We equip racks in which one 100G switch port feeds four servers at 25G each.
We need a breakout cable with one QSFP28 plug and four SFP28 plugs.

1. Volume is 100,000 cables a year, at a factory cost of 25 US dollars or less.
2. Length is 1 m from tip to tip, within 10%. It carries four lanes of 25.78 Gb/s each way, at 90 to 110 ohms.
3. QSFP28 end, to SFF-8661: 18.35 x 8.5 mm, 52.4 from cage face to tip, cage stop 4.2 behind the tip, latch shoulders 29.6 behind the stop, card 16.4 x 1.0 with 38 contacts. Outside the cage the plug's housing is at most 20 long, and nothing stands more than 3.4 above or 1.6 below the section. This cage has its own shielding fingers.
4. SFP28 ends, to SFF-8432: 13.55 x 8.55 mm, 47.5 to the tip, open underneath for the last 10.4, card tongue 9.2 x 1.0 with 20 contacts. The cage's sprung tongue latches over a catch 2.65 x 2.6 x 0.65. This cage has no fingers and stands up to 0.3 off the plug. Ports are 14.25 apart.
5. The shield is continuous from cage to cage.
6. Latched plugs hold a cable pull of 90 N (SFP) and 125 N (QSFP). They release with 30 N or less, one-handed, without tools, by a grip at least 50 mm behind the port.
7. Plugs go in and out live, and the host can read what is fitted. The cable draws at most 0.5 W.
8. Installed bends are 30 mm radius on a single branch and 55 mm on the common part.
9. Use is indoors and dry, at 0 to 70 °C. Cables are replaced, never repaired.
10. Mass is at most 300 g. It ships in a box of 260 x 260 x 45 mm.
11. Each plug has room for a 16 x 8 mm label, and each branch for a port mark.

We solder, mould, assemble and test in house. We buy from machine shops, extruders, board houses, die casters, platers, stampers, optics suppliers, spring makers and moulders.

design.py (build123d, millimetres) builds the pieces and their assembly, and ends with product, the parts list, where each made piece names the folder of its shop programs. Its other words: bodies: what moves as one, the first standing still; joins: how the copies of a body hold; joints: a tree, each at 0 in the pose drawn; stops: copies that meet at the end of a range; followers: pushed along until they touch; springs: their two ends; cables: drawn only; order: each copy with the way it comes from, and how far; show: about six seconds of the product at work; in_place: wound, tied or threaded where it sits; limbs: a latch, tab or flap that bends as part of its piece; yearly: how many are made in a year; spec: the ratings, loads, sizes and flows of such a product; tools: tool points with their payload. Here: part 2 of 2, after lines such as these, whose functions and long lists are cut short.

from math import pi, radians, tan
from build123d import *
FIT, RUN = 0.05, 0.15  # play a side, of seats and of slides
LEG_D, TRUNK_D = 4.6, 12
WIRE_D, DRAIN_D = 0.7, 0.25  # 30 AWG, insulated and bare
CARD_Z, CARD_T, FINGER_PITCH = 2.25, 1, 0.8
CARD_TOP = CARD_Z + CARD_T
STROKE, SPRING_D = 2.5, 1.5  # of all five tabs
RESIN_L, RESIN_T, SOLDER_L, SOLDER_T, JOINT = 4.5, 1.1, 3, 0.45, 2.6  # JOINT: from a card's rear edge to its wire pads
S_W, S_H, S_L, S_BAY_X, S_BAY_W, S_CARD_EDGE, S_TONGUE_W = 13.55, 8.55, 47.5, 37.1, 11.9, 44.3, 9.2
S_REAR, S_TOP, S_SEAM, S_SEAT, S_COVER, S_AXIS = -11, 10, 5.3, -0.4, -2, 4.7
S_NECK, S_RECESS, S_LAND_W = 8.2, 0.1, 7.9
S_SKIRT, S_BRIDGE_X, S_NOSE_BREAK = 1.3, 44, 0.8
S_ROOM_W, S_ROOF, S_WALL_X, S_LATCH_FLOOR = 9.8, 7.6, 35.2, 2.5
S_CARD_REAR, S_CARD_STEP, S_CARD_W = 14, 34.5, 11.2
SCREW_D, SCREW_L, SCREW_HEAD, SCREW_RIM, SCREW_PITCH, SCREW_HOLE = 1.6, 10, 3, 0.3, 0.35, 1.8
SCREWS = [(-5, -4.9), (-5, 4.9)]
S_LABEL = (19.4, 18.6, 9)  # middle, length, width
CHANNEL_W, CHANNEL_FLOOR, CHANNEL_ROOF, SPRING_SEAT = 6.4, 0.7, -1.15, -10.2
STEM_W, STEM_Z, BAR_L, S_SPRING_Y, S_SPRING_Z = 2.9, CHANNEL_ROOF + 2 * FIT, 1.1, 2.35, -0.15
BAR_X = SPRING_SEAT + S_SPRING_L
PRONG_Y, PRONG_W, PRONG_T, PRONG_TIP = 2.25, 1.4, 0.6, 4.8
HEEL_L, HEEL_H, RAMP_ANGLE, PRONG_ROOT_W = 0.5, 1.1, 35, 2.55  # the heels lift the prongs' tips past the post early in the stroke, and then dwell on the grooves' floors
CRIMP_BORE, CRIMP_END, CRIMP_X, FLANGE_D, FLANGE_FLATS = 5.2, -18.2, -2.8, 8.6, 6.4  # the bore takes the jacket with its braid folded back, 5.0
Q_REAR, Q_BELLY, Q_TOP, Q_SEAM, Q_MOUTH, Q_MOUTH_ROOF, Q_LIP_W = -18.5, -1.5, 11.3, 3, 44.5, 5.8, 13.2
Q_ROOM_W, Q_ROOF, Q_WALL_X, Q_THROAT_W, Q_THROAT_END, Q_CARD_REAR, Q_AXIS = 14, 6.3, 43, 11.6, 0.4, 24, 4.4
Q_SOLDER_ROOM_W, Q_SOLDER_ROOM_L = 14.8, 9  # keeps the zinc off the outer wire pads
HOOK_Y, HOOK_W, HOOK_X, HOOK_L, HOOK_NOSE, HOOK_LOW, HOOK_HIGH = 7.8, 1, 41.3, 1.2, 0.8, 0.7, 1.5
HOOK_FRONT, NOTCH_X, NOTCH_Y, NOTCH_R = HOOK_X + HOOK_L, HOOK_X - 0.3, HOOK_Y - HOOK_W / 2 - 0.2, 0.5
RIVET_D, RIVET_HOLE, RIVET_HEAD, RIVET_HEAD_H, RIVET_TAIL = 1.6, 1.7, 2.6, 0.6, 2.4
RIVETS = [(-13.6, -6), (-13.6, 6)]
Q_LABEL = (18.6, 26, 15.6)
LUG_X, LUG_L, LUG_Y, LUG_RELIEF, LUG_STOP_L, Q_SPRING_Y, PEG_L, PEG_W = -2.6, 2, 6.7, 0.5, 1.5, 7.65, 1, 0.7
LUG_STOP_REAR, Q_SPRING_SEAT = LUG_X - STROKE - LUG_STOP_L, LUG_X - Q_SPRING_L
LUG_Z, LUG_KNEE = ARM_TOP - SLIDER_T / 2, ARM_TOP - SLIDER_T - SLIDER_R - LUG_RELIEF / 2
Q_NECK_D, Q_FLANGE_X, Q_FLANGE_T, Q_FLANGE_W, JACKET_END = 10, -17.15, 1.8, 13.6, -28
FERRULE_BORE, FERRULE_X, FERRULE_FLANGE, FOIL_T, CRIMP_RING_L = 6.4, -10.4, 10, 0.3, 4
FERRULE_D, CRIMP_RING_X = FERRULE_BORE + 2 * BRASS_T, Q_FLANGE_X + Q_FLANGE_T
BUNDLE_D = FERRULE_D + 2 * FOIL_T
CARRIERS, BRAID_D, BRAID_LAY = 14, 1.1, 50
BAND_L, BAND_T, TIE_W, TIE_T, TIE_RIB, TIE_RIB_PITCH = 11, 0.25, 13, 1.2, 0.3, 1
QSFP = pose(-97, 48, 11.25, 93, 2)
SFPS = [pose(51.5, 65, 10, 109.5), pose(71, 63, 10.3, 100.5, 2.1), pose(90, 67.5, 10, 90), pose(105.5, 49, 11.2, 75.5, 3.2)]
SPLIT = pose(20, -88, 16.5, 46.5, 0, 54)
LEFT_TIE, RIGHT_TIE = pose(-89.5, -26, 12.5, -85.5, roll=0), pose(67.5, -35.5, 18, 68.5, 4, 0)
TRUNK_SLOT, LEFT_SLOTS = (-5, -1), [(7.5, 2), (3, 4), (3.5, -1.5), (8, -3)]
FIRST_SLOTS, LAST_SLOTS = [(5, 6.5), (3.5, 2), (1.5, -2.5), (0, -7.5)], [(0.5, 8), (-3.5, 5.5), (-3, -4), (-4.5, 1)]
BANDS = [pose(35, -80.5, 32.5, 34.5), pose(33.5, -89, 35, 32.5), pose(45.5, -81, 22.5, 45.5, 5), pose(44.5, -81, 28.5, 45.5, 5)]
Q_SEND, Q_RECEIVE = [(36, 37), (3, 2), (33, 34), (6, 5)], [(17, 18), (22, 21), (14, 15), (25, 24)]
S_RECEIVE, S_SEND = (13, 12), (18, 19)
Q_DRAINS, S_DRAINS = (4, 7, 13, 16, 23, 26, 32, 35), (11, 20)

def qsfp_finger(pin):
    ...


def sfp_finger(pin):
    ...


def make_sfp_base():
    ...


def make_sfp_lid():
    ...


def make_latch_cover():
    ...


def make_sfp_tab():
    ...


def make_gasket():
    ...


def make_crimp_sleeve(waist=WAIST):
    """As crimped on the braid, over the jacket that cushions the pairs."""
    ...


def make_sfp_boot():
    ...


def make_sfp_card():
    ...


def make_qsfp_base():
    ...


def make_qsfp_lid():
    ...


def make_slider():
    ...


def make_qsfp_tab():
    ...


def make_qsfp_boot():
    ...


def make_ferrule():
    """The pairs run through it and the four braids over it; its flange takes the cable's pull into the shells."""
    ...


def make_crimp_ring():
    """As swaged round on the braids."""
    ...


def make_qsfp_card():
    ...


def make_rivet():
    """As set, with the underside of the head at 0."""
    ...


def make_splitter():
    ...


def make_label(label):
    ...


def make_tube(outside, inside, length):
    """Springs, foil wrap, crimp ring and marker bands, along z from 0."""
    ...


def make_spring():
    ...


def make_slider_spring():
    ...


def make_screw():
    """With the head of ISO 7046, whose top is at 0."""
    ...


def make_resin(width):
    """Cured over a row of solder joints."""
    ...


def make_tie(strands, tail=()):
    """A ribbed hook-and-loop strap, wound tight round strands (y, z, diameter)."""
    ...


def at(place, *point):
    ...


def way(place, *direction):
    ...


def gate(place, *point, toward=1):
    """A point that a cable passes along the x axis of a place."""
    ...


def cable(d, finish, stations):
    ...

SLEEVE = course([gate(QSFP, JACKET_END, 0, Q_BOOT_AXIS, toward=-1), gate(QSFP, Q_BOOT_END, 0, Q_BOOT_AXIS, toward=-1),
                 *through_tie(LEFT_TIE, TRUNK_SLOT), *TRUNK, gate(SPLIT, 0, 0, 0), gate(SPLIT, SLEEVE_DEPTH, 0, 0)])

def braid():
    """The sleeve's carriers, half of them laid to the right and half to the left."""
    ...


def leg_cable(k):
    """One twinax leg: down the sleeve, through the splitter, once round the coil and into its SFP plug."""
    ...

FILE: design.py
def wires(place, bundled, axis, card_rear, pad, signals, drains):
    """Conductors and drain wires, bundled from the jacket through the throat, then spread to their pads."""
    for pin in (*signals, *drains):
        d, finish = (DRAIN_D, "tin") if pin in drains else (WIRE_D, "white plastic")
        y, side = pad(pin)
        z = CARD_Z + CARD_T / 2 + side * (CARD_T + d) / 2
        yield cable(d, finish, [*[gate(place, x, y * 0.38, axis + side * WIRE_D * (0.5 + pin % 2)) for x in bundled], *[gate(place, x, y, z) for x in (card_rear, card_rear + JOINT)]])


ALONG_X = Rot(Y=90)

if __name__ == "__main__":
    spring, slider_spring, screw, rivet = make_spring(), make_slider_spring(), make_screw(), make_rivet()
    sfp_base, sfp_lid, cover, sfp_tab, gasket = make_sfp_base(), make_sfp_lid(), make_latch_cover(), make_sfp_tab(), make_gasket()
    crimp, sfp_boot, sfp_card, sfp_label = make_crimp_sleeve(), make_sfp_boot(), make_sfp_card(), make_label(S_LABEL)
    sfp_resin, qsfp_resin = make_resin(S_ROOM_W - 1), make_resin(Q_SOLDER_ROOM_W - 0.4)
    band = make_tube(LEG_D + 2 * BAND_T, LEG_D, BAND_L)
    left_strands = [(*TRUNK_SLOT, TRUNK_D), *[(*slot, LEG_D) for slot in LEFT_SLOTS]]
    right_strands = [(*slot, LEG_D) for slot in FIRST_SLOTS + LAST_SLOTS]
    assembly = Compound(children=[
        QSFP * make_qsfp_base(),  # QSFP base-1
        QSFP * make_qsfp_lid(),  # QSFP lid-1
        QSFP * Pos(0, 0, CARD_Z) * make_qsfp_card(),  # QSFP card-1
        *[QSFP * Pos(Q_CARD_REAR + JOINT, 0, z) * Rot(X=turn) * qsfp_resin for z, turn in ((CARD_TOP, 0), (CARD_Z, 180))],  # QSFP resin
        QSFP * make_slider(),  # QSFP slider-1
        QSFP * make_qsfp_tab(),  # QSFP pull tab-1
        QSFP * make_qsfp_boot(),  # QSFP boot-1
        QSFP * Pos(FERRULE_X, 0, Q_AXIS) * ALONG_X * make_ferrule(),  # Ferrule-1
        QSFP * Pos(Q_FLANGE_X, 0, Q_AXIS) * ALONG_X * make_tube(BUNDLE_D, FERRULE_D, Q_FLANGE_T + CRIMP_RING_L),  # Foil wrap-1
        QSFP * Pos(CRIMP_RING_X, 0, Q_AXIS) * ALONG_X * make_crimp_ring(),  # Crimp ring-1
        *[QSFP * Pos(x, y, Q_TOP - RIVET_HEAD_H) * rivet for x, y in RIVETS],  # Rivet
        QSFP * make_label(Q_LABEL),  # QSFP label-1
        *[plug * sfp_base for plug in SFPS],  # SFP base
        *[plug * sfp_lid for plug in SFPS],  # SFP lid
        *[plug * cover for plug in SFPS],  # SFP cover
        *[plug * Pos(0, 0, CARD_Z) * sfp_card for plug in SFPS],  # SFP card
        *[plug * Pos(S_CARD_REAR + JOINT, 0, CARD_TOP) * sfp_resin for plug in SFPS],  # SFP resin
        *[plug * sfp_tab for plug in SFPS],  # SFP pull tab
        *[plug * gasket for plug in SFPS],  # EMI gasket
        *[plug * Pos(CRIMP_X, 0, S_AXIS) * ALONG_X * crimp for plug in SFPS],  # Crimp sleeve
        *[plug * Pos(0, 0, S_AXIS) * sfp_boot for plug in SFPS],  # SFP boot
        *[plug * sfp_label for plug in SFPS],  # SFP label
        *[plug * Pos(x, y, S_COVER) * Rot(X=180) * screw for plug in SFPS for x, y in SCREWS],  # Screw
        *[plug * Pos(SPRING_SEAT, y, S_SPRING_Z) * ALONG_X * spring for plug in SFPS for y in (-S_SPRING_Y, S_SPRING_Y)],  # Return spring
        *[QSFP * Pos(Q_SPRING_SEAT, y, LUG_Z) * ALONG_X * slider_spring for y in (-Q_SPRING_Y, Q_SPRING_Y)],  # Slider spring
        SPLIT * make_splitter(),  # Splitter-1
        *[place * Pos(-BAND_L / 2, 0, 0) * ALONG_X * band for place in BANDS],  # Marker band
        LEFT_TIE * make_tie(left_strands, [(-11.2, 1), (-12.2, -1), (-13.4, -2.6)]),  # Trunk tie-1
        RIGHT_TIE * make_tie(right_strands),  # Leg tie-1
    ])


def made(folder, material, finish, **more):
    return {"folder": folder, "material": material, "finish": finish, **more}


def bought(name, material, finish, grams, **more):
    return {"bought": name, "material": material, "finish": finish, "grams": grams, **more}


def put(plug, names, *direction, travel=15, **more):
    return {"put": names, "from": way(plug, *direction), "travel": travel, **more}


def swung(plug, name, pivot, angle, *moves):
    """A piece that is hooked in and swung shut; its way is given from its place outward."""
    return {"put": [name], "turn": {"at": at(plug, *pivot), "axis": way(plug, 0, 1, 0), "angle": angle}, "path": [way(plug, *move) for move in moves]}


def sfp_steps(n, plug):
    return [{"put": [f"SFP base-{n}"]},
            {"group": f"SFP wired card {n}", "steps": [{"put": [f"SFP card-{n}"]}, {"put": [f"SFP resin-{n}"], "in_place": "poured"}]},
            {"put": [f"@SFP wired card {n}"], "path": [way(plug, 0, 0, 3.5), way(plug, -1, 0, 0), way(plug, 0, 0, 10)]},
            {"group": f"SFP cable end {n}", "steps": [{"put": [f"Crimp sleeve-{n}"]}, put(plug, [f"SFP boot-{n}"], -1, 0, 0)]},
            put(plug, [f"@SFP cable end {n}"], 0, 0, 1),
            # The tab was threaded on the leg before its end was stripped, and now slides up along it
            swung(plug, f"SFP pull tab-{n}", (S_REAR, 0, S_TOP), 11, (0, 0, -0.3), (-40, 0, 0)),
            swung(plug, f"SFP lid-{n}", (S_BRIDGE_X, 0, S_H), 5, (-2, 0, 0.2), (0, 0, 12)),
            put(plug, [f"Return spring-{2 * n - 1}", f"Return spring-{2 * n}"], 0, 0, -1),
            put(plug, [f"SFP cover-{n}"], 0, 0, -1),
            put(plug, [f"Screw-{2 * n - 1}", f"Screw-{2 * n}"], 0, 0, -1),
            put(plug, [f"SFP label-{n}"], 0, 0, -1)]


QSFP_STEPS = [{"put": ["QSFP lid-1"]},
              {"group": "QSFP release", "steps": [{"put": ["QSFP slider-1"]}, put(QSFP, ["QSFP pull tab-1"], -1, 0, 0)]},
              {"put": ["@QSFP release"], "path": [way(QSFP, FIT - STROKE, 0, 0), way(QSFP, 0, 0, -15)]},
              put(QSFP, ["Slider spring-1", "Slider spring-2"], 0, 0, -1),  # each is slipped on its peg and pressed into the lid's trough
              {"group": "QSFP cable end", "steps": [{"put": ["Ferrule-1"]}, {"put": ["Foil wrap-1"], "in_place": "wound"},
                                                    put(QSFP, ["Crimp ring-1"], -1, 0, 0), put(QSFP, ["QSFP boot-1"], -1, 0, 0)]},
              put(QSFP, ["@QSFP cable end"], 0, 0, -1),
              {"group": "QSFP wired card", "steps": [{"put": ["QSFP card-1"]}, {"put": ["QSFP resin-1", "QSFP resin-2"], "in_place": "poured"}]},
              put(QSFP, ["@QSFP wired card"], 0, 0, -1),
              swung(QSFP, "QSFP base-1", (HOOK_FRONT, 0, Q_SEAM), -4.2, (HOOK_NOSE, 0, 0), (0, 0, -12)),
              put(QSFP, ["Rivet-1", "Rivet-2"], 0, 0, 1),
              put(QSFP, ["QSFP label-1"], 0, 0, -1)]
PLUGS = list(enumerate(SFPS, 1))
BLUE, BLACK = "#1173b4 plastic", "#1d1d1f plastic"

product = {
    "name": "QSFP28 to 4 x SFP28 passive breakout cable, 1 m",
    "yearly": 100000,
    "pieces": {
        "QSFP base": made("qsfp_base", "zinc", "nickel"),
        "QSFP lid": made("qsfp_lid", "zinc", "nickel"),
        "QSFP card": made("qsfp_card", "FR4", "green"),
        "QSFP slider": made("slider", "stainless steel 304", "stainless steel", flexible=True),
        "QSFP pull tab": made("qsfp_tab", "PA6", BLUE),
        "QSFP boot": made("qsfp_boot", "TPE", BLACK),
        "QSFP label": made("qsfp_label", "PET", "white plastic"),
        "Rivet": made("rivet", "cold-heading steel C10C", "nickel", set=True),
        "SFP base": made("sfp_base", "zinc", "nickel"),
        "SFP lid": made("sfp_lid", "zinc", "nickel"),
        "SFP cover": made("latch_cover", "zinc", "nickel"),
        "SFP card": made("sfp_card", "FR4", "green"),
        "SFP pull tab": made("sfp_tab", "PA6", BLUE),
        "SFP boot": made("sfp_boot", "TPE", BLACK),
        "SFP label": made("sfp_label", "PET", "white plastic"),
        "EMI gasket": made("gasket", "stainless spring steel 301", "stainless steel", flexible=True),
        "Crimp sleeve": made("crimp_sleeve", "brass C260", "nickel", set=True),
        "Ferrule": made("ferrule", "brass C260", "nickel"),
        "Crimp ring": made("crimp_ring", "brass C260", "nickel", set=True),
        "Return spring": made("spring", "stainless steel 304", "stainless steel"),
        "Slider spring": made("slider_spring", "stainless steel 304", "stainless steel"),
        "Splitter": made("splitter", "TPE", BLACK),
        "Screw": bought("thread-forming countersunk screw M1.6 x 10, cross recess", "steel", "nickel", 0.14,
                        threads=[{"male": True, "d": SCREW_D, "pitch": -SCREW_PITCH, "from": [0, 0, -1], "to": [0, 0, -SCREW_L]}]),
        "QSFP resin": bought("UV-curing resin, 0.06 ml", "resin", "clear", 0.07),
        "SFP resin": bought("UV-curing resin, 0.04 ml", "resin", "clear", 0.04),
        "Foil wrap": bought("adhesive copper foil tape, 6 wide", "copper", "copper", 0.1, flexible=True),
        "Marker band": bought("heat-shrink marker sleeve 6.4, white", "PVC", "white plastic", 0.05, flexible=True),
        "Trunk tie": bought("hook-and-loop cable tie 13 x 150", "fabric", "black fabric", 0.6),
        "Leg tie": bought("hook-and-loop cable tie 13 x 125", "fabric", "black fabric", 0.5),
    },
    "bodies": {"frame": ["QSFP base-1"], "qsfp tab": ["QSFP slider-1", "QSFP pull tab-1"], **{f"sfp tab {n}": [f"SFP pull tab-{n}"] for n, _ in PLUGS}},
    "joins": [["QSFP pull tab-1", "QSFP slider-1", "overmould"], ["Rivet-1", "QSFP base-1", "stake"], ["Rivet-2", "QSFP base-1", "stake"],
              ["Crimp ring-1", "Foil wrap-1", "crimp"], ["Foil wrap-1", "Ferrule-1", "crimp"], ["QSFP boot-1", "Foil wrap-1", "overmould"],
              ["QSFP label-1", "QSFP base-1", "glue"], ["QSFP resin-1", "QSFP card-1", "glue"], ["QSFP resin-2", "QSFP card-1", "glue"],
              *[[f"{a}-{n}", f"{b}-{n}", how] for n, _ in PLUGS for a, b, how in (
                  ("SFP boot", "Crimp sleeve", "overmould"), ("EMI gasket", "SFP base", "snap"), ("SFP label", "SFP base", "glue"), ("SFP resin", "SFP card", "glue"))]],
    "joints": [{"name": "qsfp release", "type": "slide", "on": "frame", "moves": "qsfp tab", "at": at(QSFP, 0, 0, Q_AXIS), "axis": way(QSFP, -1, 0, 0), "range": [0, STROKE]},
               *[{"name": f"sfp release {n}", "type": "slide", "on": "frame", "moves": f"sfp tab {n}", "at": at(plug, BAR_X, 0, 0), "axis": way(plug, -1, 0, 0), "range": [0, STROKE]} for n, plug in PLUGS]],
    "stops": [*[{"joint": "qsfp release", "at": end, "between": ["QSFP slider-1", "QSFP lid-1"]} for end in (0, STROKE)],
              *[{"joint": f"sfp release {n}", "at": end, "between": [f"SFP pull tab-{n}", f"{stop}-{n}"]} for n, _ in PLUGS for end, stop in ((0, "SFP cover"), (STROKE, "SFP lid"))]],
    "limbs": [{"name": f"prongs {n}", "of": f"SFP pull tab-{n}", "box": [[BAR_X + BAR_L + 0.05, -CHANNEL_W / 2, -0.1], [PRONG_TIP + 0.1, CHANNEL_W / 2, PRONG_T + HEEL_H + 0.1]],
               "at": at(plug, BAR_X + BAR_L, 0, PRONG_T / 2), "axis": way(plug, 0, 1, 0), "range": [0, 9]} for n, plug in PLUGS],
    "followers": [{"joint": f"prongs {n}", "between": [f"prongs {n}", f"SFP base-{n}"], "toward": -1} for n, _ in PLUGS],
    "springs": [*[{"copy": f"Return spring-{2 * n - 1 + k}", "from": ["frame", at(plug, SPRING_SEAT, y, S_SPRING_Z)], "to": [f"sfp tab {n}", at(plug, BAR_X, y, S_SPRING_Z)]}
                  for n, plug in PLUGS for k, y in enumerate((-S_SPRING_Y, S_SPRING_Y))],
                *[{"copy": f"Slider spring-{1 + k}", "from": ["frame", at(QSFP, Q_SPRING_SEAT, y, LUG_Z)], "to": ["qsfp tab", at(QSFP, LUG_X, y, LUG_Z)]}
                  for k, y in enumerate((-Q_SPRING_Y, Q_SPRING_Y))]],
    "cables": [cable(TRUNK_D - BRAID_D / 2, "black fabric", SLEEVE), *braid(), *[leg_cable(k) for k in range(4)],
               *wires(QSFP, (JACKET_END, Q_THROAT_END), Q_AXIS, Q_CARD_REAR, qsfp_finger, sum(Q_SEND + Q_RECEIVE, ()), Q_DRAINS),
               *[wire for plug in SFPS for wire in wires(plug, (CRIMP_X, S_NECK - 1), S_AXIS, S_CARD_REAR, sfp_finger, S_SEND + S_RECEIVE, S_DRAINS)]],
    "order": [{"put": ["Splitter-1"]}, {"put": [f"Marker band-{n}" for n, _ in PLUGS], "in_place": "threaded"},
              {"group": "QSFP plug", "steps": QSFP_STEPS}, {"put": ["@QSFP plug"], "from": [0, 0, 1], "travel": 30},
              *[step for n in (1, 3, 2, 4) for step in ({"group": f"SFP plug {n}", "steps": sfp_steps(n, SFPS[n - 1])}, {"put": [f"@SFP plug {n}"], "from": [0, 0, 1], "travel": 30})],
              *[put(plug, [f"EMI gasket-{n}"], 1, 0, 0, travel=50) for n, plug in PLUGS],
              {"put": ["Trunk tie-1", "Leg tie-1"], "in_place": "wound"}],
    "show": [{"move": {"qsfp release": STROKE}, "seconds": 0.8}, {"move": {"qsfp release": 0}, "seconds": 0.4},
             *[{"move": {f"sfp release {n}": end}, "seconds": seconds} for n, _ in PLUGS for end, seconds in ((STROKE, 0.8), (0, 0.4))]],
    "spec": {"mates": [["QSFP lid-1", "QSFP module"], ["SFP base-3", "SFP module"]],
             "swap": {"pull": way(SFPS[3], -1, 0, 0), "grip": "SFP pull tab-4", "release": "sfp release 4", "tools": False},
             "loads": [{"joint": "qsfp release", "newtons": 30}, {"joint": "sfp release 4", "newtons": 30}],
             "volts": 3.3, "watts": 0.1},
}
